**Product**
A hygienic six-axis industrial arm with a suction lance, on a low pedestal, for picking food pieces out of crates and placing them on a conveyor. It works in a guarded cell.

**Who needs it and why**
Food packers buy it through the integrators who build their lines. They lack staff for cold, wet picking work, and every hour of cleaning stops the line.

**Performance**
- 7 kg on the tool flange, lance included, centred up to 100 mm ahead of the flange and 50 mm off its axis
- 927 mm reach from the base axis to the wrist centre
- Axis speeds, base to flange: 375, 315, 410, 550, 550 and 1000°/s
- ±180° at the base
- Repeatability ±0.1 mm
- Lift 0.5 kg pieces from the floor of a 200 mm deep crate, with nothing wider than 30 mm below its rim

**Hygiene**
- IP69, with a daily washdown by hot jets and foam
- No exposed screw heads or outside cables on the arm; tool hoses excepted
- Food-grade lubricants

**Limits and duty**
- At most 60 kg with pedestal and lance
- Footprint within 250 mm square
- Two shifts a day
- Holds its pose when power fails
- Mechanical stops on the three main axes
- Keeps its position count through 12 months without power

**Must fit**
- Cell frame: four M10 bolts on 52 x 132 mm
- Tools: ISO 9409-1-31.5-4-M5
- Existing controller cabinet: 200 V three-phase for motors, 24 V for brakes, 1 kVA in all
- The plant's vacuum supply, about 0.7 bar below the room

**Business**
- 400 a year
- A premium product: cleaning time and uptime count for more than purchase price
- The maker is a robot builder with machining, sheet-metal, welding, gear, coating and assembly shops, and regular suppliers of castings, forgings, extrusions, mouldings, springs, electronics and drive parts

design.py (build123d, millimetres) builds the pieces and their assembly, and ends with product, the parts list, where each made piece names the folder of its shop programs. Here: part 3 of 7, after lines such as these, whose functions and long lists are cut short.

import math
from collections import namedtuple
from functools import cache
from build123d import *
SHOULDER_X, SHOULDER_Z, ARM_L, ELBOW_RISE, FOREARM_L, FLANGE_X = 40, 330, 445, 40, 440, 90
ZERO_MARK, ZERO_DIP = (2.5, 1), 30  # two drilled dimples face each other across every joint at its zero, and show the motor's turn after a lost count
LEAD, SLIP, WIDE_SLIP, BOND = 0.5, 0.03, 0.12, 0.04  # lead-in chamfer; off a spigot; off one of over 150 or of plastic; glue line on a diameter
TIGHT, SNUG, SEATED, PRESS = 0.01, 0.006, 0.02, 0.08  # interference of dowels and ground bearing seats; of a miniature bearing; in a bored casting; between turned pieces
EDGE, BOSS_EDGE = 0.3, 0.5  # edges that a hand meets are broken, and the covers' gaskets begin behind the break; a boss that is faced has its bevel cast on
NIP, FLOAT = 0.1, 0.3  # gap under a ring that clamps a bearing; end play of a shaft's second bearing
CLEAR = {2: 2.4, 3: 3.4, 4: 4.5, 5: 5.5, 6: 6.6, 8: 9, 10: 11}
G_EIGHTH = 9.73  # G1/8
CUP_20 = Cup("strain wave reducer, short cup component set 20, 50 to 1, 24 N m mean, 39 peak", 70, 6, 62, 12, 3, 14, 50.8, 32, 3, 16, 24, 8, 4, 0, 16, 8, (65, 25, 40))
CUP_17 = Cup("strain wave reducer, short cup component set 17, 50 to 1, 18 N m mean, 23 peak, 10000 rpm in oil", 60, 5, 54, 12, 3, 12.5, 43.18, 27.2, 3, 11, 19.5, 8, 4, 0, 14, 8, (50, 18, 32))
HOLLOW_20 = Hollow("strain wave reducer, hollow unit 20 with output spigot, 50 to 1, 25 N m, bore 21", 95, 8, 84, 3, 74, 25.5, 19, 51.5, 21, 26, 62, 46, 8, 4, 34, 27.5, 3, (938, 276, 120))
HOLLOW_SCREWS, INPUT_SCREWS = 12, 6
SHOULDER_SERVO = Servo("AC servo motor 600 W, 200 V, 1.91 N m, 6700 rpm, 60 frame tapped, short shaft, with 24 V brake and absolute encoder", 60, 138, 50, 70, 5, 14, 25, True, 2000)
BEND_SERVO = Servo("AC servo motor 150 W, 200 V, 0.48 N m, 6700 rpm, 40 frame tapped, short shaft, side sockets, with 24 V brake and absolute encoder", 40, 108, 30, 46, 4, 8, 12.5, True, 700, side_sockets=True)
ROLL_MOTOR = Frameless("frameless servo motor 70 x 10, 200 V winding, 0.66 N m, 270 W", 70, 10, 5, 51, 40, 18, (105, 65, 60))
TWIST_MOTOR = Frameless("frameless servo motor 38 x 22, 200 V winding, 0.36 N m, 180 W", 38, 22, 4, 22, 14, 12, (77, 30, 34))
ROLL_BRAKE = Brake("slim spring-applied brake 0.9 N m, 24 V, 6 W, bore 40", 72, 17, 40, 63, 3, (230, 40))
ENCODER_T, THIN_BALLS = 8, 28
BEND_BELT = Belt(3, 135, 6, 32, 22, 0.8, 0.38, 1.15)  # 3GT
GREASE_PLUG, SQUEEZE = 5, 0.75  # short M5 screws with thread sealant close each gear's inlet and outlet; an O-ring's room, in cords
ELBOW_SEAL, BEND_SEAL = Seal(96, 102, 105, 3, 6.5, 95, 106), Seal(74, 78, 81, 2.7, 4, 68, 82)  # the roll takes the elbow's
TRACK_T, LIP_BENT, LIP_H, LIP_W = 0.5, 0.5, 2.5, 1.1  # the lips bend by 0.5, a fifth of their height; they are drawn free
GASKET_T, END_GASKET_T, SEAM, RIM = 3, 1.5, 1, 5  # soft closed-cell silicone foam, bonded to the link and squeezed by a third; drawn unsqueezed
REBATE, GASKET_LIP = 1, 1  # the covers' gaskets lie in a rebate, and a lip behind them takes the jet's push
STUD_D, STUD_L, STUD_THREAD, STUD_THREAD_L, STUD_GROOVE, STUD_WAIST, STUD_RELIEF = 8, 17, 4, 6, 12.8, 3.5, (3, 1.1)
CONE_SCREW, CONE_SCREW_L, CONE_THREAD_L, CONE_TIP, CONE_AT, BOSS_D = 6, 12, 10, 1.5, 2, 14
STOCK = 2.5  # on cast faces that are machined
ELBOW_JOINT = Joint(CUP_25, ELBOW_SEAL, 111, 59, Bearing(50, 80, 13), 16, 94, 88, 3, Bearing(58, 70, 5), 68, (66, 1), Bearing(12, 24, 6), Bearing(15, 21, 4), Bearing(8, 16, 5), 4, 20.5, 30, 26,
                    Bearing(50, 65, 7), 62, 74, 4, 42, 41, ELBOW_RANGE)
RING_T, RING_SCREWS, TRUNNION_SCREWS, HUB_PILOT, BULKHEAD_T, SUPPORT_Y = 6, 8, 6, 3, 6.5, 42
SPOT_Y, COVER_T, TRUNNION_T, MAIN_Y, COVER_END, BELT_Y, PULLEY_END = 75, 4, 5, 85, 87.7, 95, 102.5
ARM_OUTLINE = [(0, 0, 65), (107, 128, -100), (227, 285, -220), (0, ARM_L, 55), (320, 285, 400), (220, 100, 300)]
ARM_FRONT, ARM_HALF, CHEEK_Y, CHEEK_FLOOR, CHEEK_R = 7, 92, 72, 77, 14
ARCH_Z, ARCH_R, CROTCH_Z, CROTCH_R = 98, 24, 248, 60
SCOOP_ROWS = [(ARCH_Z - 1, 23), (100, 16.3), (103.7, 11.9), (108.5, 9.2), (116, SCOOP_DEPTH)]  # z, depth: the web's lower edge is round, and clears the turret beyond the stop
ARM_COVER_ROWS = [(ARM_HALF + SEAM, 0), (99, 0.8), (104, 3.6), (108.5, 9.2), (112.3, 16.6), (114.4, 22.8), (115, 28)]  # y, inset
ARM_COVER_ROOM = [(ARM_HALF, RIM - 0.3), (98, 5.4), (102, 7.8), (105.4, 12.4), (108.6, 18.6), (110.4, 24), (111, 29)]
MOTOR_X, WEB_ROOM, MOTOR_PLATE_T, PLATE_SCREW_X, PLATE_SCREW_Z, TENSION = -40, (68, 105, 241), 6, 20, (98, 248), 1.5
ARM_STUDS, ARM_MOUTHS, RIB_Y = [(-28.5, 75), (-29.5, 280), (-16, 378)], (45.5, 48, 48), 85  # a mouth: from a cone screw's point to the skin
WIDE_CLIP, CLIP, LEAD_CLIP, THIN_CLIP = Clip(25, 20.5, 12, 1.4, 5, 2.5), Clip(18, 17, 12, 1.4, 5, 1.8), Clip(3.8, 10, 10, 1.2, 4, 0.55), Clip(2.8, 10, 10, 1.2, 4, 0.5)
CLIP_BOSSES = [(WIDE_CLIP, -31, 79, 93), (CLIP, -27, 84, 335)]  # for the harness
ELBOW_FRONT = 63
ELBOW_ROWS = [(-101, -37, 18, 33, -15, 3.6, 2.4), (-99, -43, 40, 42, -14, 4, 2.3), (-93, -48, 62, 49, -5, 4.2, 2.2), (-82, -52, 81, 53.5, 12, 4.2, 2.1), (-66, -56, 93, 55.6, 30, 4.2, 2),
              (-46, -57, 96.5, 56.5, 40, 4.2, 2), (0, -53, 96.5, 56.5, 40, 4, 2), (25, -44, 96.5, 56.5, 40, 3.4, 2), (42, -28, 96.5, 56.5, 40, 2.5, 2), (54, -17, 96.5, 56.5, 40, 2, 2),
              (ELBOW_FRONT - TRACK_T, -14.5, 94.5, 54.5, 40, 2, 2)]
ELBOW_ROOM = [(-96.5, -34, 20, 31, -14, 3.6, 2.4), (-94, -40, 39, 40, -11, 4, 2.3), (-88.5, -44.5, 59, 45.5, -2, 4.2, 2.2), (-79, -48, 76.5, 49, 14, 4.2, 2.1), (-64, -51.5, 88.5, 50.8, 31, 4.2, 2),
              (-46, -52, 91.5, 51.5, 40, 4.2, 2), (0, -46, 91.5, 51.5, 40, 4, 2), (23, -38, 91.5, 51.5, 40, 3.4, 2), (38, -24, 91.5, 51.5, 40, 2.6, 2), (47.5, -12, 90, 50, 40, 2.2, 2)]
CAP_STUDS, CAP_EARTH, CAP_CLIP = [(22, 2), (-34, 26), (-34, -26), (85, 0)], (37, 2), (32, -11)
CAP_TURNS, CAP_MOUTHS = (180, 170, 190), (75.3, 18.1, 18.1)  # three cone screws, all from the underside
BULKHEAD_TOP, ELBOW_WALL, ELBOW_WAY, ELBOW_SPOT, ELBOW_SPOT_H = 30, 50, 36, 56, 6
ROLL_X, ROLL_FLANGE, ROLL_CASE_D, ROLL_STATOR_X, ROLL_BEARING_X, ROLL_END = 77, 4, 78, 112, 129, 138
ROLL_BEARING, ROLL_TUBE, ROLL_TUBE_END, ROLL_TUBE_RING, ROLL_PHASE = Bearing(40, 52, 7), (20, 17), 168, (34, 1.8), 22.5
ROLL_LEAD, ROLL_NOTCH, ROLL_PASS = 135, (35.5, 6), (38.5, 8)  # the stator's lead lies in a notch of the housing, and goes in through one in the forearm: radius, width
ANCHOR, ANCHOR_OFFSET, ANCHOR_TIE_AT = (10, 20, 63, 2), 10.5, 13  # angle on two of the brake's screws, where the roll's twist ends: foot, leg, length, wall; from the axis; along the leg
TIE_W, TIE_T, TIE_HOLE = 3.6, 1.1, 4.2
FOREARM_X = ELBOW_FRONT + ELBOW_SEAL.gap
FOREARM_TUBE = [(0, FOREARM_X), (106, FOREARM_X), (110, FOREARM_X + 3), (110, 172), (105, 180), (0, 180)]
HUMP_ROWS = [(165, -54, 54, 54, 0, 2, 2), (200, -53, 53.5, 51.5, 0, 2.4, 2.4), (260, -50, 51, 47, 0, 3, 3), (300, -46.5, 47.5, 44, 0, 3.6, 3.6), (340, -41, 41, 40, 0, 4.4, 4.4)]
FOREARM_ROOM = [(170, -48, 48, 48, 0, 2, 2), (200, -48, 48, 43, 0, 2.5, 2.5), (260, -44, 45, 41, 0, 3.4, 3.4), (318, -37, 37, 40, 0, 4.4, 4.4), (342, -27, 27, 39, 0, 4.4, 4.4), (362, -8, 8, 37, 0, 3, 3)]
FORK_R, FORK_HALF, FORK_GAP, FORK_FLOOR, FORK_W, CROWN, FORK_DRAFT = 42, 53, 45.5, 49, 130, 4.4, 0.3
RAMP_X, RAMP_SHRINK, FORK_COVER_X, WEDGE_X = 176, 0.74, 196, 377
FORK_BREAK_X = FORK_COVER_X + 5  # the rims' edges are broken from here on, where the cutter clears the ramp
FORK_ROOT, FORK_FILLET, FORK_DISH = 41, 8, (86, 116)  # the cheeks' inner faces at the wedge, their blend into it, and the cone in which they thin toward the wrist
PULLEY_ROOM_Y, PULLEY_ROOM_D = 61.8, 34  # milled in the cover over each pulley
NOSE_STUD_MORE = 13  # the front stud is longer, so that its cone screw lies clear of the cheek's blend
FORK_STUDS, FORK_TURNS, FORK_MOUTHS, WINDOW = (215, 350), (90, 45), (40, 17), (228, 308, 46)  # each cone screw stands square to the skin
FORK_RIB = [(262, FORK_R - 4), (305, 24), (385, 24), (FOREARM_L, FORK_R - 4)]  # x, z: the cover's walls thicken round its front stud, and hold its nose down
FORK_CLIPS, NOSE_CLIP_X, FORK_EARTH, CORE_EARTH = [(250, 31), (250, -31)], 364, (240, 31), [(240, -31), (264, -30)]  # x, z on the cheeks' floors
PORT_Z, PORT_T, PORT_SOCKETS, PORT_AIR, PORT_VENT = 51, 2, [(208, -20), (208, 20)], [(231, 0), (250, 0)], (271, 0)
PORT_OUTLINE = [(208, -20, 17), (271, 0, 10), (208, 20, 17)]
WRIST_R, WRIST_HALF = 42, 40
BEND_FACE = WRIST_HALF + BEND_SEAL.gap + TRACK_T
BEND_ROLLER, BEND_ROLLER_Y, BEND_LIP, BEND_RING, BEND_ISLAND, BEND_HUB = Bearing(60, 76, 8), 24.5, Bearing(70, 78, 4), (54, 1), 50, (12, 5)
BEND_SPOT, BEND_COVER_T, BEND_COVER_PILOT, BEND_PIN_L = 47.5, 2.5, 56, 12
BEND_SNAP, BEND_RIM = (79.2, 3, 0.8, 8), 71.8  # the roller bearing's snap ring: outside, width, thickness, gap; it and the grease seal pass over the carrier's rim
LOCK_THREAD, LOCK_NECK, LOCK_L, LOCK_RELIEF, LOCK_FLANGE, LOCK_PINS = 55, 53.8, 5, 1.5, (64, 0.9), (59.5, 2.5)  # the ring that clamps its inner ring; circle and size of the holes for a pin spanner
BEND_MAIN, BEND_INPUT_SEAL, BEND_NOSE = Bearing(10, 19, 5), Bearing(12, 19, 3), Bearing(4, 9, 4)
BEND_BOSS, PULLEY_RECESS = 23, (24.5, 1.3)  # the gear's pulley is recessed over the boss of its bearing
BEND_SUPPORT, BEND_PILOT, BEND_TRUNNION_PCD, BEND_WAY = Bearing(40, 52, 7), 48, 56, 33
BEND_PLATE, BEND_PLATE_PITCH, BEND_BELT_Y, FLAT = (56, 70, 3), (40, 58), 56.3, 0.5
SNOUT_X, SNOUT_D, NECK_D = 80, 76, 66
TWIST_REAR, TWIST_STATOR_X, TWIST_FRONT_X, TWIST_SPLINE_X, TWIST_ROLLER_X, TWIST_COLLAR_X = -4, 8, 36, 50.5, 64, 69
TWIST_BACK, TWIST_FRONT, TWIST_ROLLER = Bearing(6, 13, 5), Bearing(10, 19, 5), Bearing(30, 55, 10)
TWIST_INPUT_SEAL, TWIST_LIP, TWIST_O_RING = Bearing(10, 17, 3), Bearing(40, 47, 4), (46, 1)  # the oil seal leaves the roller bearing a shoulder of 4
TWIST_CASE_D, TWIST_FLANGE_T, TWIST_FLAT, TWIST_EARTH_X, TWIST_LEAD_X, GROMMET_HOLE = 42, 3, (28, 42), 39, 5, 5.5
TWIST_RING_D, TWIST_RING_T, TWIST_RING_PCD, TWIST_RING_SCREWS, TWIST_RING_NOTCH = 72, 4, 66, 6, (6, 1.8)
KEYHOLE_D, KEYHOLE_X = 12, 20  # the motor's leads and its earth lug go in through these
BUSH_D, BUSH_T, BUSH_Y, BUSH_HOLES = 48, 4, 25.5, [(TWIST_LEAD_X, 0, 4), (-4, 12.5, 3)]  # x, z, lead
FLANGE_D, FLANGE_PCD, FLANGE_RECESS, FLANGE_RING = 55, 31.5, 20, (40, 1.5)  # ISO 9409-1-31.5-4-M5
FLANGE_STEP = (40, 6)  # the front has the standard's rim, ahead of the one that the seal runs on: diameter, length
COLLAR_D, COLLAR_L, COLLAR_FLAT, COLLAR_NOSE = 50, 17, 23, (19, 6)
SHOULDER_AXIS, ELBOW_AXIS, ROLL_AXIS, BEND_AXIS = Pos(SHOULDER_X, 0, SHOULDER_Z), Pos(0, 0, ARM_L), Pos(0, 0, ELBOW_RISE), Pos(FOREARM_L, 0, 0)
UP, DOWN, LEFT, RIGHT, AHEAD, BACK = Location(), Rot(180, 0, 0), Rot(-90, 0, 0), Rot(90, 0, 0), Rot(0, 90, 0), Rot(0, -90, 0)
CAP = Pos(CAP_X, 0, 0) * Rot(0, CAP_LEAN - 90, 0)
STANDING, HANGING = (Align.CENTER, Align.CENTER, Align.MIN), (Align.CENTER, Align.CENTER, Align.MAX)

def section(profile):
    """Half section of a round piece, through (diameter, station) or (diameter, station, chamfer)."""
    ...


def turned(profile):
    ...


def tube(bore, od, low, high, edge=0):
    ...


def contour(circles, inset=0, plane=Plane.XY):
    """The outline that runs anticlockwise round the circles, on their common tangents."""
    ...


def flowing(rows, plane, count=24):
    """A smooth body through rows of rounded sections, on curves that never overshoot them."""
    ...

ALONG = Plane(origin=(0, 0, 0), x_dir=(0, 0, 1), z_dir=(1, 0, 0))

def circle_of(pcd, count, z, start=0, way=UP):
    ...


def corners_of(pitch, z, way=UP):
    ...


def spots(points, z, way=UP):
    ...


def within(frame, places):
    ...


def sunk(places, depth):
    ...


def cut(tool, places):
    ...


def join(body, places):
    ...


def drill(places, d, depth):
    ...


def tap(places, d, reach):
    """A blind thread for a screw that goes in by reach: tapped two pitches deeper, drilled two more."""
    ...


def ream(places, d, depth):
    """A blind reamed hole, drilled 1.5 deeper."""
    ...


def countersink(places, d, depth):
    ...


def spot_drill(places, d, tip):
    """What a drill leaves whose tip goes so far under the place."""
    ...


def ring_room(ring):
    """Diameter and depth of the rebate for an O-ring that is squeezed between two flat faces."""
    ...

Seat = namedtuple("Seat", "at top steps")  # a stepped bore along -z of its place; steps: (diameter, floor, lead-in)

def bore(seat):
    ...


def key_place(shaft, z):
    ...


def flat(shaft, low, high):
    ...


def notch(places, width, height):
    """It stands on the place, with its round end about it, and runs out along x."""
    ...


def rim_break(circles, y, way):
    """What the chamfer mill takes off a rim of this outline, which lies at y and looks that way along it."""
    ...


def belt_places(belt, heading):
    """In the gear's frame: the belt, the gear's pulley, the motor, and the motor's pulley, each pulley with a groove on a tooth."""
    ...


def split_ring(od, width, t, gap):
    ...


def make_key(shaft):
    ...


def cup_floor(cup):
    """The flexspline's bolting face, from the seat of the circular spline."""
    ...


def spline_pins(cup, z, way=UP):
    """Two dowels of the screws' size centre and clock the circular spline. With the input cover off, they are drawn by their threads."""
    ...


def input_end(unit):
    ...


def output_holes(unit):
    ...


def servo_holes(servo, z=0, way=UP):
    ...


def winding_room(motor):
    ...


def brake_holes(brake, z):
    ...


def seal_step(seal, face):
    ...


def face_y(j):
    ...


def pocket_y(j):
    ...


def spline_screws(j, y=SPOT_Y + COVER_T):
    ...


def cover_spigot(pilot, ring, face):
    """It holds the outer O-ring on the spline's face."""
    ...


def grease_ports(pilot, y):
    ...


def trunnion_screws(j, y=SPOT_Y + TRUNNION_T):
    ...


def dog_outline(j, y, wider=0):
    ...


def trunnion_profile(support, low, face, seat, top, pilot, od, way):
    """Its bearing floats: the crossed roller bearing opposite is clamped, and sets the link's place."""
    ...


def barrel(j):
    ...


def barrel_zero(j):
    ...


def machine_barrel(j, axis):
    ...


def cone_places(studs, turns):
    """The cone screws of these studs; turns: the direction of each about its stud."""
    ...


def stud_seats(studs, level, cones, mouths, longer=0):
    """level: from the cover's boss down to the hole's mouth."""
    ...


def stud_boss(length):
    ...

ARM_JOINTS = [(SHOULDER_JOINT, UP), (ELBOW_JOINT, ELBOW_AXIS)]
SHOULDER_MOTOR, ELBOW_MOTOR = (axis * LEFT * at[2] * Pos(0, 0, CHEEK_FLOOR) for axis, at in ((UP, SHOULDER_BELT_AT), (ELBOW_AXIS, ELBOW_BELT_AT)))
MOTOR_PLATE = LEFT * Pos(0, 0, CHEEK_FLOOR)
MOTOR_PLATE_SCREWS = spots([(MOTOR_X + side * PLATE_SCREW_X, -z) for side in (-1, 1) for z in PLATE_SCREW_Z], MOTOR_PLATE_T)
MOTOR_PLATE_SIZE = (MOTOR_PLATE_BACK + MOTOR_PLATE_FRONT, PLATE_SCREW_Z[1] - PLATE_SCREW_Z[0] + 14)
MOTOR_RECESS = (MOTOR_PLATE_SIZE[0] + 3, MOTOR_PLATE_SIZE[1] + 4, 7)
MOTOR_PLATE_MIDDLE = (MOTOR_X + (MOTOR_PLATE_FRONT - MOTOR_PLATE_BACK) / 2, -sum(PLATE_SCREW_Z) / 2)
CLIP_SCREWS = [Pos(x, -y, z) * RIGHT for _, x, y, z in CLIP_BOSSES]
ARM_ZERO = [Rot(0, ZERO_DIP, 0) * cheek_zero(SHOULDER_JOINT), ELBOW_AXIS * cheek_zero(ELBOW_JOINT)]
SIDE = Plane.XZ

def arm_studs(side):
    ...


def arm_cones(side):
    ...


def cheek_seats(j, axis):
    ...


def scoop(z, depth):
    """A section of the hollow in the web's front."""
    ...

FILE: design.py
@cache
def arm_skin():
    with BuildPart() as skin:
        extrude(contour(ARM_OUTLINE, 0, SIDE), ARM_HALF, both=True)
        with BuildSketch(Plane.YZ):
            with Locations((0, CROTCH_Z)):
                RectangleRounded(2 * CHEEK_Y, ARM_L, CROTCH_R, align=(Align.CENTER, Align.MIN))
            with Locations((0, ARCH_Z)):
                RectangleRounded(2 * CHEEK_Y, ARM_L, ARCH_R, align=(Align.CENTER, Align.MAX))
        extrude(amount=ARM_L, both=True, mode=Mode.SUBTRACT)
        fillet(skin.edges(Select.NEW), CHEEK_R)
        low, *_, high = rows = [scoop(*row) for row in SCOOP_ROWS]
        extrude(high, CROTCH_Z + CROTCH_R - SCOOP_ROWS[-1][0], dir=(0, 0, 1), mode=Mode.SUBTRACT)
        loft(rows, mode=Mode.SUBTRACT)
        extrude(low, ARCH_R, dir=(0, 0, -1), mode=Mode.SUBTRACT)
        for j, axis in ARM_JOINTS:
            join(tube(0, j.seal.track + 2 * BOSS_EDGE, face_y(j), CHEEK_Y + CHEEK_R, BOSS_EDGE), [axis * LEFT, axis * RIGHT])
    return skin.part


@cache
def cheek_pocket():
    """The left one, with the ribs of the cover's studs standing in it."""
    with BuildPart() as pocket:
        extrude(contour(ARM_OUTLINE, RIM, SIDE.offset(-ARM_HALF)), ARM_HALF - CHEEK_FLOOR, taper=3)
        fillet(pocket.faces().sort_by(Axis.Y)[0].edges(), 7)
        for x, z in ARM_STUDS:
            with BuildSketch(SIDE.offset(-RIB_Y)):
                with Locations((x - 40, z)):
                    SlotCenterToCenter(80, BOSS_D - 1)
            extrude(amount=RIB_Y - CHEEK_Y, taper=-3, mode=Mode.SUBTRACT)
    return pocket.part


@cache
def harness_pocket():
    """The right one, which has the bosses of the harness clips too."""
    with BuildPart() as pocket:
        add(mirror(cheek_pocket(), SIDE, mode=Mode.PRIVATE))
        for _, x, y, z in CLIP_BOSSES:
            cut(stud_boss(y - CHEEK_Y), [Pos(x, -y, z) * LEFT])
    return pocket.part


@cache
def web_room():
    width, low, high = WEB_ROOM
    with BuildPart() as room:
        with BuildSketch(SIDE):
            with Locations((MOTOR_X, (low + high) / 2)):
                RectangleRounded(width, high - low, 9)
        extrude(amount=CHEEK_FLOOR + 8, both=True)
        with BuildSketch(Plane.YZ.offset(MOTOR_X)):  # runs up beside the fork's round
            with Locations((0, high + 7)):
                RectangleRounded(2 * CHEEK_Y - 12, 44, 4)
            with Locations((0, CROTCH_Z - 8)):
                RectangleRounded(2 * CHEEK_Y + 16, ARM_L, CROTCH_R + 8, align=(Align.CENTER, Align.MIN), mode=Mode.SUBTRACT)
        extrude(amount=width / 2 - 9, both=True)
    return room.part

@cache
def make_lower_arm():
    with BuildPart() as arm:
        add(arm_skin())
        cut(cheek_pocket(), [UP])
        cut(harness_pocket(), [UP])
        cut(web_room(), [UP])
        for j, axis in ARM_JOINTS:
            for seat in cheek_seats(j, axis):
                bore(seat)
            drill(within(axis * LEFT, spline_screws(j, SPOT_Y)), CLEAR[j.cup.screw], SPOT_Y - face_y(j))
            drill(within(axis * LEFT, spline_pins(j.cup, SPOT_Y)), j.cup.screw + TIGHT, SPOT_Y - face_y(j))
            drill(within(axis * RIGHT, trunnion_screws(j, SPOT_Y)), j.trunnion_screw, SPOT_Y - face_y(j))
            cut(extrude(dog_outline(j, face_y(j), 0.2), SPOT_Y - face_y(j), dir=(0, 0, 1), mode=Mode.PRIVATE), [axis * RIGHT])
        with BuildSketch(Plane(MOTOR_PLATE)):
            with Locations(MOTOR_PLATE_MIDDLE):
                RectangleRounded(*MOTOR_RECESS)
        extrude(amount=ARM_HALF - CHEEK_FLOOR, mode=Mode.SUBTRACT)
        tap(within(MOTOR_PLATE, sunk(MOTOR_PLATE_SCREWS, MOTOR_PLATE_T)), 5, 10)
        tap(CLIP_SCREWS, 5, 5)
        spot_drill(ARM_ZERO, *ZERO_MARK)
        for side in (1, -1):
            stud_seats(arm_studs(side), ARM_HALF + SEAM - RIB_Y, arm_cones(side), ARM_MOUTHS)
            rim = SIDE.offset(-side * ARM_HALF)
            extrude(contour(ARM_OUTLINE, -1, rim) - contour(ARM_OUTLINE, RIM - GASKET_LIP, rim), REBATE, dir=(0, -side, 0), mode=Mode.SUBTRACT)
            cut(rim_break(ARM_OUTLINE, side * (ARM_HALF - REBATE), side), [UP])
    return arm.part


@cache
def make_motor_plate():
    """The motors slide in its slots to tension their belts, and it leads their heat into the arm."""
    with BuildPart() as plate:
        with BuildSketch():
            with Locations(MOTOR_PLATE_MIDDLE):
                RectangleRounded(*MOTOR_PLATE_SIZE, 6)
            for motor in (SHOULDER_MOTOR, ELBOW_MOTOR):
                with Locations(MOTOR_PLATE.inverse() * motor):
                    SlotCenterToCenter(2 * TENSION, SHOULDER_SERVO.pilot + 0.4, 90, mode=Mode.SUBTRACT)
                    with Locations(*(at.position for at in servo_holes(SHOULDER_SERVO))):
                        SlotCenterToCenter(2 * TENSION, CLEAR[5], 90, mode=Mode.SUBTRACT)
        extrude(amount=MOTOR_PLATE_T)
        drill(MOTOR_PLATE_SCREWS, CLEAR[5], MOTOR_PLATE_T)
    return plate.part


def arm_shell(rows):
    with BuildPart() as shell:
        loft([contour(ARM_OUTLINE, inset, SIDE.offset(-y)) for y, inset in rows])
    return shell.part


@cache
def arm_cover_room():
    with BuildPart() as room:
        add(arm_shell(ARM_COVER_ROOM))
        cut(stud_boss(20), arm_studs(1))
    return room.part


@cache
def make_left_arm_cover():
    with BuildPart() as cover:
        add(arm_shell(ARM_COVER_ROWS))
        cut(arm_cover_room(), [UP])
        cut(rim_break(ARM_OUTLINE, ARM_HALF + SEAM, -1), [UP])
        tap([at * DOWN for at in arm_studs(1)], STUD_THREAD, STUD_THREAD_L)
    return cover.part


@cache
def make_right_arm_cover():
    with BuildPart() as cover:
        add(mirror(make_left_arm_cover(), SIDE, mode=Mode.PRIVATE))
    return cover.part


@cache
def make_arm_gasket():
    with BuildPart() as gasket:
        extrude(contour(ARM_OUTLINE, EDGE), GASKET_T)
        extrude(contour(ARM_OUTLINE, RIM - GASKET_LIP - 0.1), GASKET_T, mode=Mode.SUBTRACT)
    return gasket.part


# Elbow

ROLL_UNIT = Pos(ROLL_X, 0, 0) * BACK
ROLL_OUTPUT = ROLL_AXIS * ROLL_UNIT * Rot(0, 0, ROLL_PHASE)
ROLL_FACE = ROLL_X - HOLLOW_20.face
ELBOW_SCREWS = within(ROLL_OUTPUT, sunk([at for k, at in enumerate(output_holes(HOLLOW_20)) if k != 3], ELBOW_WALL - ROLL_FACE))  # the eighth lies behind the bulkhead
ELBOW_NOSE = Seat(ROLL_AXIS * AHEAD, ELBOW_FRONT, [(HOLLOW_20.body + 3, ROLL_FACE + 2, 0), (HOLLOW_20.out_d, ROLL_FACE, LEAD), (ELBOW_WAY + 3, ROLL_FACE - 3, 0), (ELBOW_WAY, ELBOW_WALL - ELBOW_SPOT_H, LEAD)])
CAP_PINS = within(CAP, spots(CAP_STUDS, SEAM))  # three are drawn in, so that the cap can't rock; the upper one locates
CAP_CONES = cone_places(CAP_PINS, CAP_TURNS)
ELBOW_LUG, ELBOW_CLIP = CAP * Pos(*CAP_EARTH, 0), CAP * Pos(*CAP_CLIP, 0)
ELBOW_ZERO = [barrel_zero(ELBOW_JOINT), Pos(ELBOW_ROWS[-1][0] - 3, 0, ELBOW_ROWS[-1][1] - 1) * DOWN]


@cache
def elbow_loft():
    return flowing(ELBOW_ROWS, ALONG, 30)


@cache
def elbow_hollow():
    return flowing(ELBOW_ROOM, ALONG, 30)


@cache
def elbow_skin():
    with BuildPart() as skin:
        add(elbow_loft())
        join(barrel(ELBOW_JOINT), [LEFT])
    return skin.part


@cache
def elbow_room():
    j = ELBOW_JOINT
    with BuildPart() as room:
        add(elbow_hollow())
        join(tube(0, j.seal.bore + 3, -SUPPORT_Y - 1, j.barrel - 9), [LEFT])
        cut(tube(0, j.barrel_d - 6, SUPPORT_Y, j.barrel), [RIGHT])
        cut(tube(0, j.barrel_d - 4, j.barrel - 10, j.barrel), [LEFT])
        with Locations((0, pocket_y(j), BULKHEAD_TOP)):
            Box(200, BULKHEAD_T, 200, align=(Align.CENTER, Align.MAX, Align.MAX), mode=Mode.SUBTRACT)
        cut(tube(0, j.lip.bore, pocket_y(j) - 1, j.roller_y), [LEFT])
        with Locations(CAP * Pos(*CAP_EARTH, SEAM) * Pos(BOSS_D / 2, 0, 4)):
            Box(115, BOSS_D, STUD_L + 8, align=(Align.MAX, Align.CENTER, Align.MAX), mode=Mode.SUBTRACT)
        with Locations(ELBOW_CLIP * Pos(0, -CLIP.width / 2, SEAM + 4)):
            Box(CLIP.width, 2 * CLIP.width, STUD_L, align=(Align.CENTER, Align.MIN, Align.MAX), mode=Mode.SUBTRACT)
        with Locations(*(at * Rot(0, 0, turn) * Pos(-BOSS_D / 2, 0, 4) for at, turn in zip(CAP_PINS[1:], (*CAP_TURNS[1:], 0)))):
            Box(30, BOSS_D, STUD_L + 8, align=(Align.MIN, Align.CENTER, Align.MAX), mode=Mode.SUBTRACT)
    return room.part


@cache
def make_elbow():
    with BuildPart() as elbow:
        add(elbow_skin())
        join(tube(0, ELBOW_SEAL.land, ELBOW_FRONT - TRACK_T, ELBOW_FRONT), [ROLL_AXIS * AHEAD])
        cut(elbow_room(), [UP])
        split(bisect_by=Plane(CAP), keep=Keep.BOTTOM)
        machine_barrel(ELBOW_JOINT, UP)
        bore(ELBOW_NOSE)
        drill([ELBOW_NOSE.at * Pos(0, 0, ELBOW_WALL)], ELBOW_SPOT, ELBOW_SPOT_H)
        drill(ELBOW_SCREWS, CLEAR[4], ROLL_FACE - ELBOW_WALL)
        stud_seats(CAP_PINS, SEAM, CAP_CONES, CAP_MOUTHS)
        cut(extrude(seam_outline(elbow_loft(), 1) - seam_outline(elbow_hollow(), GASKET_LIP), REBATE, dir=(0, 0, -1), mode=Mode.PRIVATE), [CAP])
        tap([ELBOW_LUG], 4, 5.2)
        tap([ELBOW_CLIP], CLIP.screw, 5)
        spot_drill(ELBOW_ZERO, *ZERO_MARK)
    return elbow.part


@cache
def cap_room():
    with BuildPart() as room:
        add(elbow_hollow())
        cut(stud_boss(50), CAP_PINS)
    return room.part


@cache
def make_elbow_cap():
    with BuildPart() as cap:
        join(elbow_loft(), [CAP.inverse()])
        cut(cap_room(), [CAP.inverse()])
        split(bisect_by=Plane.XY.offset(SEAM), keep=Keep.TOP)
        tap(spots(CAP_STUDS, SEAM, DOWN), STUD_THREAD, STUD_THREAD_L)
    return cap.part


def seam_outline(body, wider):
    """Arcs round the body where the cap's seam cuts it, so much outside it."""
    wire = (body & Plane(CAP).offset(SEAM / 2)).face().outer_wire()
    on_it = [Vector(p.X, p.Y) for p in (Plane(CAP).to_local_coords(wire.position_at(k / 64)) for k in range(64))]
    square = [(on_it[(k + 1) % 64] - on_it[k - 1]).normalized().rotate(Axis.Z, 90) for k in range(64)]
    points = [p + way * math.copysign(1, way.dot(p)) * wider for p, way in zip(on_it, square)]
    with BuildSketch() as sketch:
        with BuildLine():
            for k in range(0, 64, 2):
                ThreePointArc(points[k - 2], points[k - 1], points[k])
        make_face()
    return sketch.sketch


@cache
def make_cap_gasket():
    with BuildPart() as gasket:
        extrude(seam_outline(elbow_loft(), -0.3), GASKET_T, dir=(0, 0, 1))
        extrude(seam_outline(elbow_hollow(), GASKET_LIP + 0.1), GASKET_T, dir=(0, 0, 1), mode=Mode.SUBTRACT)
    return gasket.part


# Roll drive

ROLL_INPUT_X = ROLL_X - input_end(HOLLOW_20)
ROLL_SCREWS = within(ROLL_UNIT, circle_of(HOLLOW_20.pcd, HOLLOW_SCREWS, HOLLOW_20.flange))
SLEEVE_SCREWS = circle_of(HOLLOW_20.in_pcd, INPUT_SCREWS, ROLL_INPUT_X + 4)
ROLL_NOTCH_AT, ROLL_PASS_AT = (Rot(0, 0, ROLL_LEAD) * Pos(r, 0, x) for r, x in ((ROLL_NOTCH[0], ROLL_STATOR_X + ROLL_MOTOR.stack + 0.5), (ROLL_PASS[0], ROLL_X + ROLL_FLANGE)))
ROLL_BRAKE_SCREWS = brake_holes(ROLL_BRAKE, ROLL_END + ROLL_BRAKE.length + ENCODER_T)
ANCHOR_AT = Rot(0, 0, -60) * Pos(ANCHOR_OFFSET, 0, ROLL_BRAKE_SCREWS[0].position.Z)
ANCHOR_SCREWS, ANCHOR_EYE = within(ANCHOR_AT.inverse(), sunk(ROLL_BRAKE_SCREWS[::2], -ANCHOR[3])), ANCHOR_AT * Pos(-CLIP.d / 2, 0, ANCHOR_TIE_AT)
ANCHOR_HOLES = [Pos(0, side * (CLIP.d + TIE_T) / 2, ANCHOR_TIE_AT) * BACK for side in (-1, 1)]


@cache
def make_roll_housing():
    unit, motor, bearing = HOLLOW_20, ROLL_MOTOR, ROLL_BEARING
    step, stator, seat, clear = ROLL_X + unit.depth + 1, ROLL_STATOR_X + motor.stack, ROLL_BEARING_X + bearing.width + FLOAT, winding_room(motor)
    with BuildPart() as housing:
        revolve(section([(unit.body, ROLL_X, LEAD), (unit.od - SLIP, ROLL_X), (unit.od - SLIP, ROLL_X + ROLL_FLANGE, LEAD), (ROLL_CASE_D, ROLL_X + ROLL_FLANGE), (ROLL_CASE_D, ROLL_END, 1),
                         (bearing.od - 4, ROLL_END), (bearing.od - 4, seat), (bearing.od + SEATED, seat), (bearing.od + SEATED, ROLL_BEARING_X, LEAD), (clear, ROLL_BEARING_X),
                         (clear, stator), (motor.od + BOND, stator), (motor.od + BOND, step, LEAD), (unit.body, step)]), Axis.Z)
        drill(circle_of(unit.pcd, HOLLOW_SCREWS, ROLL_X + ROLL_FLANGE), CLEAR[unit.screw], ROLL_FLANGE)
        drill(brake_holes(ROLL_BRAKE, ROLL_END), ROLL_BRAKE.screw, ROLL_END - ROLL_BEARING_X)
        notch([ROLL_NOTCH_AT], ROLL_NOTCH[1], ROLL_END - ROLL_STATOR_X)
    return housing.part


@cache
def make_roll_sleeve():
    unit, od, low, end = HOLLOW_20, ROLL_BEARING.bore - BOND, ROLL_INPUT_X - 3, ROLL_END + ROLL_BRAKE.length + ENCODER_T - 2
    with BuildPart() as sleeve:
        revolve(section([(unit.in_d, low, LEAD), (od + 4, low, LEAD), (od + 4, ROLL_STATOR_X - 2), (od, ROLL_STATOR_X - 2), (od, end, LEAD), (unit.in_d + 1, end), (unit.in_d + 1, ROLL_INPUT_X + 4),
                         (unit.bore, ROLL_INPUT_X + 4), (unit.bore, ROLL_INPUT_X), (unit.in_d, ROLL_INPUT_X)]), Axis.Z)
        drill(SLEEVE_SCREWS, CLEAR[unit.in_screw], 4)
    return sleeve.part


@cache
def make_roll_tube():
    """An O-ring under the reducer's output holds its flange down."""
    (od, way), seat, step = ROLL_TUBE, ELBOW_WAY - WIDE_SLIP, ROLL_FACE - 3
    return turned([(way, ELBOW_WALL, 2), (seat, ELBOW_WALL, LEAD), (seat, step), (ELBOW_WAY + 2.6, step), (ELBOW_WAY + 2.6, step + 1.5), (od, step + 1.5), (od, ROLL_TUBE_END, 0.4), (way, ROLL_TUBE_END)])


@cache
def make_harness_anchor():
    foot, leg, length, wall = ANCHOR
    with BuildPart() as anchor:
        with BuildSketch(Plane.XZ):
            Polygon((0, 0), (foot, 0), (foot, wall), (wall, wall), (wall, leg), (0, leg), align=None)
        extrude(amount=length / 2, both=True)
        drill(ANCHOR_SCREWS, CLEAR[ROLL_BRAKE.screw], wall)
        drill(ANCHOR_HOLES, TIE_HOLE, wall)
    return anchor.part


# Forearm

FORK_OUTLINE = [(FOREARM_L, 0, FORK_R), (FORK_COVER_X + 1, FORK_R - 1.3, 1.3), (FORK_COVER_X + 1, 1.3 - FORK_R, 1.3)]
FORK_INSIDE = [(FOREARM_L, 0, FORK_R - RIM), (FORK_COVER_X + 11, FORK_R - RIM - 6, 6), (FORK_COVER_X + 11, 6 + RIM - FORK_R, 6)]
FOREARM_SOCKET = Seat(BACK, -FOREARM_X, [seal_step(ELBOW_SEAL, -FOREARM_X), (HOLLOW_20.od, -ROLL_X - ROLL_FLANGE, LEAD), (ROLL_CASE_D + 1, -96, LEAD)])
FORK_SEATS = [Seat(BEND_AXIS * LEFT, FORK_FLOOR, [(CUP_20.od + 3, BEND_SPOT, 0), (BEND_COVER_PILOT, BEND_FACE - 1, LEAD)]), Seat(BEND_AXIS * RIGHT, FORK_FLOOR, [(BEND_PILOT, BEND_FACE - 1, LEAD)])]
BEND_BELT_AT = belt_places(BEND_BELT, 180)
BEND_MOTOR = BEND_AXIS * LEFT * BEND_BELT_AT[2] * Pos(0, 0, BEND_SPOT)
BEND_RECESS = (BEND_PLATE[0] + 8, BEND_PLATE[1] + 2, 5)
PULLEY_ROOMS = [Pos(at.position.X, PULLEY_ROOM_Y, 0) * RIGHT for at in (BEND_AXIS, BEND_MOTOR)]
BEND_PLATE_SCREWS = corners_of(BEND_PLATE_PITCH, BEND_PLATE[2])
BEND_SCREWS = circle_of(CUP_20.pcd, CUP_20.screws, BEND_SPOT + BEND_COVER_T)
BEND_TRUNNION_SCREWS = circle_of(BEND_TRUNNION_PCD, TRUNNION_SCREWS, FORK_FLOOR + 3)
FORK_CLIP_SCREWS = [Pos(x, -FORK_FLOOR, z) * RIGHT for x, z in (*FORK_CLIPS, (NOSE_CLIP_X, 0))]
FOREARM_LUG = Pos(FORK_EARTH[0], FORK_FLOOR, FORK_EARTH[1]) * LEFT * Rot(0, 0, 90)
CORE_LUGS = [Pos(x, side * FORK_FLOOR, z) * way for (x, z), side, way in zip(CORE_EARTH, (1, -1), (LEFT * Rot(0, 0, -90), RIGHT))]  # for the earth cores of the roll's and the twist's leads
FOREARM_ZERO = [Pos(FOREARM_X + 7, 0, -FOREARM_TUBE[2][0] / 2) * DOWN, BEND_AXIS * Pos(0, 1 - FORK_FLOOR, -FORK_R) * DOWN]


def fork_studs(side):
    return [Pos(x, side * (FORK_HALF + SEAM), 0) * (LEFT if side > 0 else RIGHT) for x in FORK_STUDS]


def fork_cones(side):
    rear, front = fork_studs(side)
    return cone_places([rear, *sunk([front], NOSE_STUD_MORE)], [side * turn for turn in FORK_TURNS])


def crowned(x, floor, wall=0, draft=0):
    """Section across the left cheek, from floor out to its crown."""
    r, top = FORK_R - 1.4 * wall, FORK_W / 2 - wall
    with BuildSketch(Plane.YZ.offset(x)) as sketch:
        with BuildLine():
            Polyline((top - CROWN, draft - r), (floor, -r), (floor, r), (top - CROWN, r - draft))
            ThreePointArc((top - CROWN, r - draft), (top, 0), (top - CROWN, draft - r))
        make_face()
        fillet(sketch.vertices().group_by(Axis.X)[-1], 6.5 - wall)
    return sketch.sketch


def fork_gap():
    """The room for the wrist's swing, between the cheeks and round the wedge."""
    narrow, wide = FORK_DISH
    with BuildPart() as gap:
        with BuildSketch(SIDE):
            with BuildLine():
                FilletPolyline((WEDGE_X - 70, 70), (WEDGE_X, 0), (WEDGE_X - 70, -70), radius=10)
                Polyline((WEDGE_X - 70, -70), (FOREARM_L + wide, -70), (FOREARM_L + wide, 70), (WEDGE_X - 70, 70))
            make_face()
        extrude(amount=FORK_ROOT, both=True)
        fillet([edge for face in gap.faces().filter_by(SIDE) for edge in face.edges() if edge.center().X < WEDGE_X], FORK_FILLET)
        join(turned([(0, -FORK_GAP), (narrow, -FORK_GAP), (wide, -FORK_ROOT), (wide, FORK_ROOT), (narrow, FORK_GAP), (0, FORK_GAP)]), [BEND_AXIS * LEFT])
    return gap.part


@cache
def forearm_skin():
    with BuildPart() as ramp:
        loft([scale(crowned(RAMP_X, 0), RAMP_SHRINK, about=(RAMP_X, 0, 0), mode=Mode.PRIVATE), crowned(FORK_COVER_X - EDGE, 0), Pos(0, -EDGE, 0) * crowned(FORK_COVER_X, EDGE)], ruled=True)
        mirror(about=SIDE)
    with BuildPart() as cheeks:
        with BuildSketch(SIDE.offset(FORK_GAP)):
            with Locations((FOREARM_L, 0)):
                Circle(FORK_R)
                Rectangle(FOREARM_L - FORK_COVER_X, 2 * FORK_R, align=(Align.MAX, Align.CENTER))
        extrude(amount=FORK_HALF - FORK_GAP)
        join(tube(0, BEND_SEAL.track + 0.6, BEND_FACE, FORK_FLOOR), [BEND_AXIS * RIGHT])
        mirror(about=SIDE)
    with BuildPart() as skin:
        join(turned(FOREARM_TUBE), [AHEAD])
        add(flowing(HUMP_ROWS, ALONG, 12))
        with BuildSketch(SIDE):
            with Locations((FORK_COVER_X, 0)):
                Rectangle(FOREARM_L - FORK_COVER_X, 2 * FORK_R, align=(Align.MIN, Align.CENTER))
        extrude(amount=FORK_FLOOR, both=True)
        cut(fork_gap(), [UP])
        fillet([edge for edge in skin.edges(Select.NEW) if abs(abs(edge.center().Z) - FORK_R) < 0.01 and WEDGE_X - FORK_R < edge.center().X < FOREARM_L - 1], 2)
        add([ramp.part, cheeks.part])
        loft([contour(PORT_OUTLINE, inset, Plane.XY.offset(z)) for z, inset in ((PORT_Z - 16, -3), (PORT_Z - BOSS_EDGE, 0), (PORT_Z, BOSS_EDGE))], ruled=True)
    return skin.part


@cache
def forearm_room():
    with BuildPart() as room:
        join(turned([(0, 93), (100, 93, 4), (100, 172), (92, 178), (0, 178)]), [AHEAD])
        add(flowing(FOREARM_ROOM, ALONG, 14))
        with BuildSketch(SIDE):
            with Locations((sum(WINDOW[:2]) / 2, 0)):
                RectangleRounded(WINDOW[1] - WINDOW[0], WINDOW[2], 6)
        extrude(amount=FORK_HALF + 1, both=True)
        extrude(contour(PORT_OUTLINE, 2, Plane.XY.offset(PORT_Z - 10)), 12, mode=Mode.SUBTRACT)
        for side in (1, -1):
            for at, longer in zip(sunk(fork_cones(side), CONE_AT + BOSS_D / 2), (0, NOSE_STUD_MORE)):
                with Locations(at * Pos(-longer / 2, 0, 0)):
                    Box(2 * (STUD_L + 4 - STUD_GROOVE) + longer, BOSS_D, 60, align=STANDING, mode=Mode.SUBTRACT)
    return room.part


@cache
def fork_pocket():
    with BuildPart() as pocket:
        extrude(contour(FORK_INSIDE, 0, SIDE.offset(-FORK_FLOOR)), 8, dir=(0, 1, 0))
    return pocket.part


@cache
def make_forearm():
    with BuildPart() as forearm:
        add(forearm_skin())
        cut(forearm_room(), [UP])
        cut(fork_pocket(), [UP, DOWN])
        extrude(contour(PORT_OUTLINE, -1, Plane.XY.offset(PORT_Z)), 5, mode=Mode.SUBTRACT)
        drill(spots(PORT_SOCKETS, PORT_Z), 16, 11)
        drill(spots([*PORT_AIR, PORT_VENT], PORT_Z), G_EIGHTH, 11)
        bore(FOREARM_SOCKET)
        cut(tube(0, ROLL_PASS[1], 0, 15), [AHEAD * ROLL_PASS_AT])
        tap(sunk(ROLL_SCREWS, HOLLOW_20.flange + ROLL_FLANGE), HOLLOW_20.screw, 8)
        for side in (1, -1):
            for stud, cone, mouth, longer in zip(fork_studs(side), fork_cones(side), FORK_MOUTHS, (0, NOSE_STUD_MORE)):
                stud_seats([stud], FORK_HALF + SEAM - FORK_FLOOR, [cone], [mouth], longer)
            with BuildSketch(SIDE.offset(-side * FORK_HALF)):  # the gasket's rebate
                with Locations((FORK_COVER_X, 0)):
                    Rectangle(FOREARM_L, 2 * FORK_R + 2, align=(Align.MIN, Align.CENTER))
                add(contour(FORK_INSIDE, -GASKET_LIP), mode=Mode.SUBTRACT)
            extrude(amount=side * REBATE, mode=Mode.SUBTRACT)
            cut(split(rim_break(FORK_OUTLINE, side * (FORK_HALF - REBATE), side), Plane.YZ.offset(FORK_BREAK_X), mode=Mode.PRIVATE), [UP])
        for seat in FORK_SEATS:
            bore(seat)
        drill(within(BEND_AXIS * LEFT, BEND_SCREWS), CLEAR[3], BEND_SPOT + BEND_COVER_T - BEND_FACE)
        drill(within(BEND_AXIS * LEFT, spline_pins(CUP_20, BEND_SPOT)), CUP_20.screw + TIGHT, BEND_SPOT - BEND_FACE)
        drill(within(BEND_AXIS * RIGHT, BEND_TRUNNION_SCREWS), 3, FORK_FLOOR + 3 - BEND_FACE)
        with BuildSketch(Plane(BEND_MOTOR)):
            RectangleRounded(*BEND_RECESS)
        extrude(amount=FORK_FLOOR - BEND_SPOT, mode=Mode.SUBTRACT)
        tap(within(BEND_MOTOR, sunk(BEND_PLATE_SCREWS, BEND_PLATE[2])), 4, 5)
        tap([*FORK_CLIP_SCREWS, FOREARM_LUG, *CORE_LUGS], 4, 5.4)
        spot_drill(FOREARM_ZERO, *ZERO_MARK)
    return forearm.part


def fork_shell(start, floor, wall):
    with BuildPart() as shell:
        extrude(crowned(start, floor, wall, FORK_DRAFT), FOREARM_L - start)
        revolve(split(crowned(FOREARM_L, floor, wall, FORK_DRAFT), Plane.XY, mode=Mode.PRIVATE), Axis((FOREARM_L, 0, 0), (0, 1, 0)), 180)
        split(bisect_by=Plane((start, floor, 0), z_dir=(1, -0.03, 0)))  # draft
    return shell.part


@cache
def fork_cover_room():
    with BuildPart() as room:
        add(fork_shell(FORK_COVER_X + RIM, FORK_HALF, 3.3))
        cut(stud_boss(10), fork_studs(1))
        with BuildSketch(SIDE):
            Polygon(*FORK_RIB, align=None)
            mirror(about=Plane.XZ)
        extrude(amount=-FORK_W, mode=Mode.SUBTRACT)
    return room.part


@cache
def make_fork_cover():
    with BuildPart() as cover:
        add(fork_shell(FORK_COVER_X - SEAM, FORK_HALF + SEAM, 0))
        split(bisect_by=Plane.YZ.offset(FORK_COVER_X + SEAM))  # milled square for the end gasket
        chamfer(cover.faces().sort_by(Axis.X)[0].edges().sort_by(Axis.Y)[1:], EDGE)
        cut(rim_break(FORK_OUTLINE, FORK_HALF + SEAM, -1), [UP])
        cut(fork_cover_room(), [UP])
        cut(tube(0, PULLEY_ROOM_D, 0, STOCK), PULLEY_ROOMS)
        tap([at * DOWN for at in fork_studs(1)], STUD_THREAD, STUD_THREAD_L)
    return cover.part


@cache
def make_fork_gasket():
    with BuildPart() as gasket:
        extrude(contour(FORK_OUTLINE, EDGE), GASKET_T)
        extrude(contour(FORK_INSIDE, -GASKET_LIP - 0.1), GASKET_T, mode=Mode.SUBTRACT)
    return gasket.part


@cache
def make_fork_end_gasket():
    """Fills the joint between the cover's rear end and the ramp, up to their broken edges. It stands on the long gasket; a slip foil covers it while the cover goes on."""
    with BuildPart() as gasket:
        extrude(Plane.YZ.to_local_coords(crowned(0, FORK_HALF + SEAM, EDGE)), END_GASKET_T, dir=(0, 0, 1))
    return gasket.part


@cache
def make_port_plate():
    with BuildPart() as plate:
        extrude(contour(PORT_OUTLINE, BOSS_EDGE), PORT_T)
        drill(spots(PORT_SOCKETS, PORT_T), 16.4, PORT_T)
        drill(spots([*PORT_AIR, PORT_VENT], PORT_T), 10.2, PORT_T)
    return plate.part


# Bend drive

BEND_WAVE_Y = BEND_FACE - TRACK_T
BEND_SPLINE_Y = BEND_WAVE_Y - CUP_20.width
BEND_CUP_Y = BEND_SPLINE_Y + cup_floor(CUP_20)
BEND_NOSE_Y, BEND_MAIN_Y, BEND_PIN_Y = BEND_CUP_Y + CUP_20.boss_t, BEND_SPOT + BEND_MAIN.width, BEND_SPOT - BEND_PIN_L
BEND_CUP_SCREWS = circle_of(CUP_20.boss_pcd, CUP_20.boss_screws, BEND_NOSE_Y)
BEND_SUPPORT_Y, BEND_LIP_Y = (WRIST_HALF - BEND_SEAL.depth - part.width for part in (BEND_SUPPORT, BEND_LIP))
BEND_SHAFT_END, BEND_KEY = BEND_SPOT + BEND_SERVO.reach, key_place(CUP_20.shaft, BEND_BELT_Y)
BEND_LAND, BEND_RELIEF = (BEND_LIP_Y, BEND_SPLINE_Y - 1), (58.6, 1.5)  # the relief lets the tap through
LOCK_END = BEND_ROLLER_Y + LOCK_L + FLOAT
BEND_PORTS = grease_ports(BEND_COVER_PILOT, BEND_SPOT + BEND_COVER_T)


@cache
def make_bend_plate():
    with BuildPart() as plate:
        with BuildSketch():
            RectangleRounded(*BEND_PLATE[:2], 4)
            with Locations(*(at.position for at in corners_of(BEND_PLATE_PITCH, 0))):
                SlotCenterToCenter(2 * TENSION, CLEAR[4], mode=Mode.SUBTRACT)
        extrude(amount=BEND_PLATE[2])
        drill([Pos(0, 0, BEND_PLATE[2])], BEND_SERVO.pilot + 0.3, BEND_PLATE[2])
        drill(servo_holes(BEND_SERVO, BEND_PLATE[2]), CLEAR[4], BEND_PLATE[2])
    return plate.part

@cache
def make_bend_carrier():
    """Its rim centres the circular spline on the roller bearing, and the grease seal runs on its hardened land."""
    seat, top, (rebate, deep), (relief, wide), inside = BEND_ROLLER.bore + TIGHT, BEND_ROLLER_Y + BEND_ROLLER.width, ring_room(BEND_RING), BEND_RELIEF, BEND_ISLAND + 3
    with BuildPart() as carrier:
        revolve(section([(inside, LOCK_END + LOCK_RELIEF), (LOCK_THREAD + 0.2, LOCK_END + LOCK_RELIEF), (LOCK_THREAD + 0.2, LOCK_END), (LOCK_THREAD, LOCK_END), (LOCK_THREAD, BEND_ROLLER_Y + FLOAT),
                         (seat, BEND_ROLLER_Y + FLOAT, LEAD), (seat, top - wide), (relief, top - wide), (relief, top), (BEND_ROLLER.bore + 6, top), (BEND_ROLLER.bore + 6, BEND_LAND[0]),
                         (BEND_LIP.bore, BEND_LAND[0], LEAD), (BEND_LIP.bore, BEND_LAND[1]), (BEND_RIM, BEND_SPLINE_Y - 0.2), (BEND_RIM, BEND_SPLINE_Y + 2, 0.4), (CUP_20.od, BEND_SPLINE_Y + 2, 0.2),
                         (CUP_20.od, BEND_SPLINE_Y), (rebate, BEND_SPLINE_Y), (rebate, BEND_SPLINE_Y - deep), (inside, BEND_SPLINE_Y - deep)]), Axis.Z)
        drill(circle_of(CUP_20.pcd, CUP_20.screws, BEND_SPLINE_Y), CUP_20.screw, BEND_SPLINE_Y - top)
        ream(spline_pins(CUP_20, BEND_SPLINE_Y), CUP_20.screw + TIGHT, BEND_SPLINE_Y - BEND_PIN_Y)
    return carrier.part


@cache
def make_bend_lock_ring():
    """Screws into the carrier, with threadlocker, and clamps the roller bearing's inner ring."""
    (flange, thick), way, neck, seat = LOCK_FLANGE, BEND_ISLAND + 1, LOCK_NECK, BEND_ROLLER_Y
    with BuildPart() as ring:
        revolve(section([(way, seat - thick), (flange, seat - thick), (flange, seat), (neck, seat), (neck, seat + LOCK_RELIEF), (LOCK_THREAD, seat + LOCK_RELIEF), (LOCK_THREAD, seat + LOCK_L, LEAD),
                         (way, seat + LOCK_L)]), Axis.Z)
        drill(circle_of(LOCK_PINS[0], 4, seat), LOCK_PINS[1], thick)
    return ring.part


@cache
def make_bend_snap_ring():
    """Ground in steps of 0.02, and picked so that the roller bearing's outer ring has no end play."""
    return split_ring(*BEND_SNAP)


@cache
def make_bend_hub():
    """Centres the cup on the wrist, and carries the shaft's nose."""
    pilot, spigot, low, seat = CUP_20.bore - SLIP, BEND_HUB[0] + SEATED, BEND_CUP_Y - BEND_HUB[1], BEND_NOSE_Y - BEND_NOSE.width - FLOAT
    with BuildPart() as hub:
        revolve(section([(7, low), (spigot, low, LEAD), (spigot, BEND_CUP_Y), (pilot, BEND_CUP_Y), (pilot, BEND_NOSE_Y, 0.3), (BEND_NOSE.od + SEATED, BEND_NOSE_Y, 0.2), (BEND_NOSE.od + SEATED, seat),
                         (7, seat)]), Axis.Z)
    return hub.part


@cache
def make_bend_shaft():
    """Its collar is hardened and ground for the seal's lip."""
    low, d, collar = BEND_NOSE_Y - BEND_NOSE.width, CUP_20.shaft - BOND, BEND_INPUT_SEAL.bore
    tip, main, end = BEND_NOSE.bore + SNUG, BEND_MAIN.bore + SNUG, CUP_20.shaft - SLIP
    with BuildPart() as shaft:
        revolve(section([(0, low), (tip, low, 0.3), (tip, BEND_NOSE_Y), (5.4, BEND_NOSE_Y), (5.4, BEND_SPLINE_Y), (d, BEND_SPLINE_Y, 0.3), (d, BEND_WAVE_Y), (collar, BEND_WAVE_Y), (collar, BEND_SPOT, 0.3),
                         (main, BEND_SPOT), (main, BEND_MAIN_Y - NIP, 0.3), (end, BEND_MAIN_Y - NIP), (end, BEND_SHAFT_END, 0.3), (0, BEND_SHAFT_END)]), Axis.Z)
        flat(CUP_20.shaft, BEND_SPLINE_Y, BEND_WAVE_Y)
        cut(make_key(CUP_20.shaft), [BEND_KEY])
    return shaft.part


@cache
def make_bend_cover():
    low, top, od, lip, seat = BEND_WAVE_Y + FLOAT, BEND_SPOT + BEND_COVER_T, CUP_20.od + 1, BEND_MAIN.od - 2, BEND_MAIN.od + BOND
    with BuildPart() as cover:
        revolve(section([(seat, low, 0.3), *cover_spigot(BEND_COVER_PILOT, BEND_RING, BEND_WAVE_Y), (BEND_COVER_PILOT - SLIP, BEND_SPOT), (od, BEND_SPOT), (od, top, 0.3), (BEND_BOSS, top),
                         (BEND_BOSS, BEND_MAIN_Y + 0.8), (lip, BEND_MAIN_Y + 0.8), (lip, BEND_MAIN_Y), (seat, BEND_MAIN_Y)]), Axis.Z)
        countersink(BEND_SCREWS, 3, BEND_COVER_T)
        drill(BEND_PORTS, GREASE_PLUG, top - low)
    return cover.part


@cache
def make_bend_trunnion():
    with BuildPart() as trunnion:
        revolve(section(trunnion_profile(BEND_SUPPORT, BEND_SUPPORT_Y, BEND_FACE, FORK_FLOOR, FORK_FLOOR + 3, BEND_PILOT, BEND_TRUNNION_PCD + 8, BEND_WAY)), Axis.Z)
        drill(BEND_TRUNNION_SCREWS, CLEAR[3], 3)
    return trunnion.part


# Wrist and flange drive

TWIST_CUP = Pos(TWIST_SPLINE_X, 0, 0) * BACK
TWIST_SEAT_X, TWIST_FLOOR_X, TWIST_RING_X = TWIST_SPLINE_X - CUP_17.width, TWIST_SPLINE_X - cup_floor(CUP_17), TWIST_ROLLER_X + TWIST_ROLLER.width
TWIST_FLANGE_X, TWIST_SEAL_X, TWIST_LIP_X = TWIST_SEAT_X - TWIST_FLANGE_T, TWIST_FRONT_X + TWIST_FRONT.width + 0.8, TWIST_ROLLER_X - 0.7
TWIST_RIM, TWIST_COLLAR_TOP = (TWIST_FLOOR_X + 0.8, TWIST_ROLLER_X - LEAD), TWIST_RING_X - FLOAT
TWIST_PHASE = Rot(0, 0, 180 / CUP_17.screws)
TWIST_SPLINE_SCREWS, TWIST_PINS = within(TWIST_PHASE, circle_of(CUP_17.pcd, CUP_17.screws, TWIST_FLANGE_X, way=DOWN)), circle_of(CUP_17.pcd, 2, TWIST_FLANGE_X, way=DOWN)
TWIST_CUP_SCREWS = circle_of(CUP_17.boss_pcd, CUP_17.boss_screws, TWIST_FLOOR_X - CUP_17.boss_t, way=DOWN)
TWIST_RING_HOLES = circle_of(TWIST_RING_PCD, TWIST_RING_SCREWS, TWIST_RING_X + TWIST_RING_T - TWIST_RING_NOTCH[1])
TWIST_KEY = circle_of(TWIST_RING_PCD, 1, TWIST_COLLAR_X, 180 / TWIST_RING_SCREWS)
TWIST_LUG, TWIST_LEAD = Pos(FLAT - TWIST_CASE_D / 2, 0, TWIST_EARTH_X) * BACK * Rot(0, 0, 180), Pos(0, -TWIST_CASE_D / 2, TWIST_LEAD_X) * RIGHT
FLANGE_HOLES, FLANGE_DOWEL, FLANGE_FILLER = circle_of(FLANGE_PCD, 4, FLANGE_X, 45), circle_of(FLANGE_PCD, 1, FLANGE_X), Pos(0, 0, FLANGE_X - 4)
FLANGE_STEP_X, FLANGE_GROOVE, FLANGE_SEAT_X = FLANGE_X - FLANGE_STEP[1], (sum(FLANGE_RING) + 2.5, 1.15), TWIST_ROLLER_X + 0.2
WRIST_SEATS = [Seat(LEFT, WRIST_HALF, [(BEND_LIP.od, BEND_LIP_Y - BEND_SNAP[2], 0.3), (BEND_ROLLER.od - 2 * SEATED, BEND_CUP_Y, LEAD), (BEND_HUB[0], BEND_CUP_Y - BEND_HUB[1] - FLOAT, LEAD)]),
               Seat(RIGHT, WRIST_HALF, [seal_step(BEND_SEAL, WRIST_HALF), (BEND_SUPPORT.od - SEATED, BEND_SUPPORT_Y, LEAD), (BUSH_D, BUSH_Y, 0), (BUSH_D - 4, BUSH_Y - 3, 0)]),
               Seat(AHEAD, SNOUT_X, [(TWIST_RING_D, TWIST_COLLAR_X, 0.3), (CUP_17.od, TWIST_FLANGE_X - 2, LEAD), (TWIST_CASE_D + 1.4, KEYHOLE_X, 0)])]
LOCK_FLOOR = BEND_ROLLER_Y - LOCK_FLANGE[1] - FLOAT
BEND_POCKET = [(CUP_20.boss, BEND_CUP_Y - 1), (BEND_ISLAND, BEND_CUP_Y - 1), (BEND_ISLAND, LOCK_FLOOR), (BEND_ROLLER.od - 5, LOCK_FLOOR), (BEND_ROLLER.od - 5, BEND_ROLLER_Y),
               (BEND_ROLLER.od - 2 * SEATED, BEND_ROLLER_Y), (BEND_ROLLER.od - 2 * SEATED, BEND_CUP_Y), (CUP_20.boss, BEND_CUP_Y)]
KEYHOLES = [AHEAD * Rot(0, 0, angle) * Pos(TWIST_CASE_D / 2, 0, KEYHOLE_X) for angle in (180, 270)]
WRIST_ZERO, FLANGE_ZERO = [Pos(0, 5 - WRIST_HALF, -WRIST_R) * DOWN, Pos(SNOUT_X - 4, 0, -SNOUT_D / 2) * DOWN], [Pos((FLANGE_D + COLLAR_D) / 4, 0, FLANGE_STEP_X)]


@cache
def wrist_skin():
    with BuildPart() as skin:
        join(turned([(0, -WRIST_HALF), (2 * WRIST_R, -WRIST_HALF, 1), (2 * WRIST_R, WRIST_HALF, 1), (0, WRIST_HALF)]), [Rot(0, 180, 0) * LEFT])
        join(turned([(0, 0), (NECK_D, 0), (NECK_D, WRIST_R + 5), (SNOUT_D, WRIST_R + 12), (SNOUT_D, SNOUT_X, 0.6), (0, SNOUT_X)]), [AHEAD])
        fillet(skin.edges(Select.NEW), 4)
    return skin.part


@cache
def wrist_room():
    d, side, floor = 2 * WRIST_R - 9, -BEND_SUPPORT_Y, BEND_ROLLER_Y - 4.5
    with BuildPart() as room:
        join(turned([(0, 2 - BUSH_Y), (BUSH_D + 8, 2 - BUSH_Y), (BUSH_D + 10, side), (d, side, 3), (d, floor, 2), (BEND_ISLAND, floor), (BEND_ISLAND - 6, floor + 2), (0, floor + 2)]), [LEFT])
    return room.part


@cache
def make_wrist():
    """The bend's crossed roller bearing sits between a shoulder and a snap ring, and takes the thrust both ways; the ball bearing floats."""
    with BuildPart() as wrist:
        add(wrist_skin())
        cut(wrist_room(), [UP])
        for seat in WRIST_SEATS:
            bore(seat)
        cut(turned(BEND_POCKET), [LEFT])
        cut(tube(0, BEND_SNAP[0], BEND_LIP_Y - BEND_SNAP[2], BEND_LIP_Y), [LEFT])
        cut(tube(0, KEYHOLE_D, 0, TWIST_FLANGE_X - KEYHOLE_X), KEYHOLES)
        drill(within(LEFT, sunk(BEND_CUP_SCREWS, CUP_20.boss_t)), CUP_20.boss_screw, 9)
        tap(within(AHEAD, circle_of(TWIST_RING_PCD, TWIST_RING_SCREWS, TWIST_COLLAR_X)), 3, 8.8)
        ream(within(AHEAD, TWIST_KEY), 3.02, 4.5)
        spot_drill(WRIST_ZERO, *ZERO_MARK)
    return wrist.part


@cache
def make_lead_bush():
    """Grips the twist's leads where they enter the wrist. They go in through knife slits, which close again and are not drawn"""
    with BuildPart() as bush:
        add(tube(0, BUSH_D - BOND, 0, BUSH_T))
        for x, z, d in BUSH_HOLES:
            drill([Pos(x, z, BUSH_T)], d, BUSH_T)
    return bush.part


@cache
def make_twist_case():
    """The motor's case; its flange is dowelled and screwed through the circular spline to the front case."""
    motor, od, seal, (rebate, deep) = TWIST_MOTOR, CUP_17.od - SLIP, TWIST_INPUT_SEAL, ring_room(TWIST_O_RING)
    low, stator, seat, clear = TWIST_REAR + 1.5, TWIST_STATOR_X + motor.stack, TWIST_FRONT_X + TWIST_FRONT.width, winding_room(motor)
    with BuildPart() as case:
        revolve(section([(motor.od + BOND, low, 0.3), (TWIST_CASE_D, low), (TWIST_CASE_D, TWIST_FLANGE_X), (od, TWIST_FLANGE_X, LEAD), (od, TWIST_SEAT_X, 0.3), (rebate, TWIST_SEAT_X),
                         (rebate, TWIST_SEAT_X - deep), (seal.od, TWIST_SEAT_X - deep, 0.3), (seal.od, TWIST_SEAL_X), (seal.od - 2, TWIST_SEAL_X), (seal.od - 2, seat), (TWIST_FRONT.od + BOND, seat),
                         (TWIST_FRONT.od + BOND, TWIST_FRONT_X, 0.3), (clear, TWIST_FRONT_X), (clear, stator), (motor.od + BOND, stator)]), Axis.Z)
        drill(TWIST_SPLINE_SCREWS, CLEAR[CUP_17.screw], TWIST_FLANGE_T)
        drill(TWIST_PINS, CUP_17.screw + TIGHT, TWIST_FLANGE_T)
        with Locations((FLAT - TWIST_CASE_D / 2, 0, TWIST_FLAT[0])):
            Box(2, 20, TWIST_FLAT[1] - TWIST_FLAT[0], align=(Align.MAX, Align.CENTER, Align.MIN), mode=Mode.SUBTRACT)  # for the earth lug
        tap([TWIST_LUG], 3, 5.2)
        drill([TWIST_LEAD], GROMMET_HOLE, 3)
    return case.part
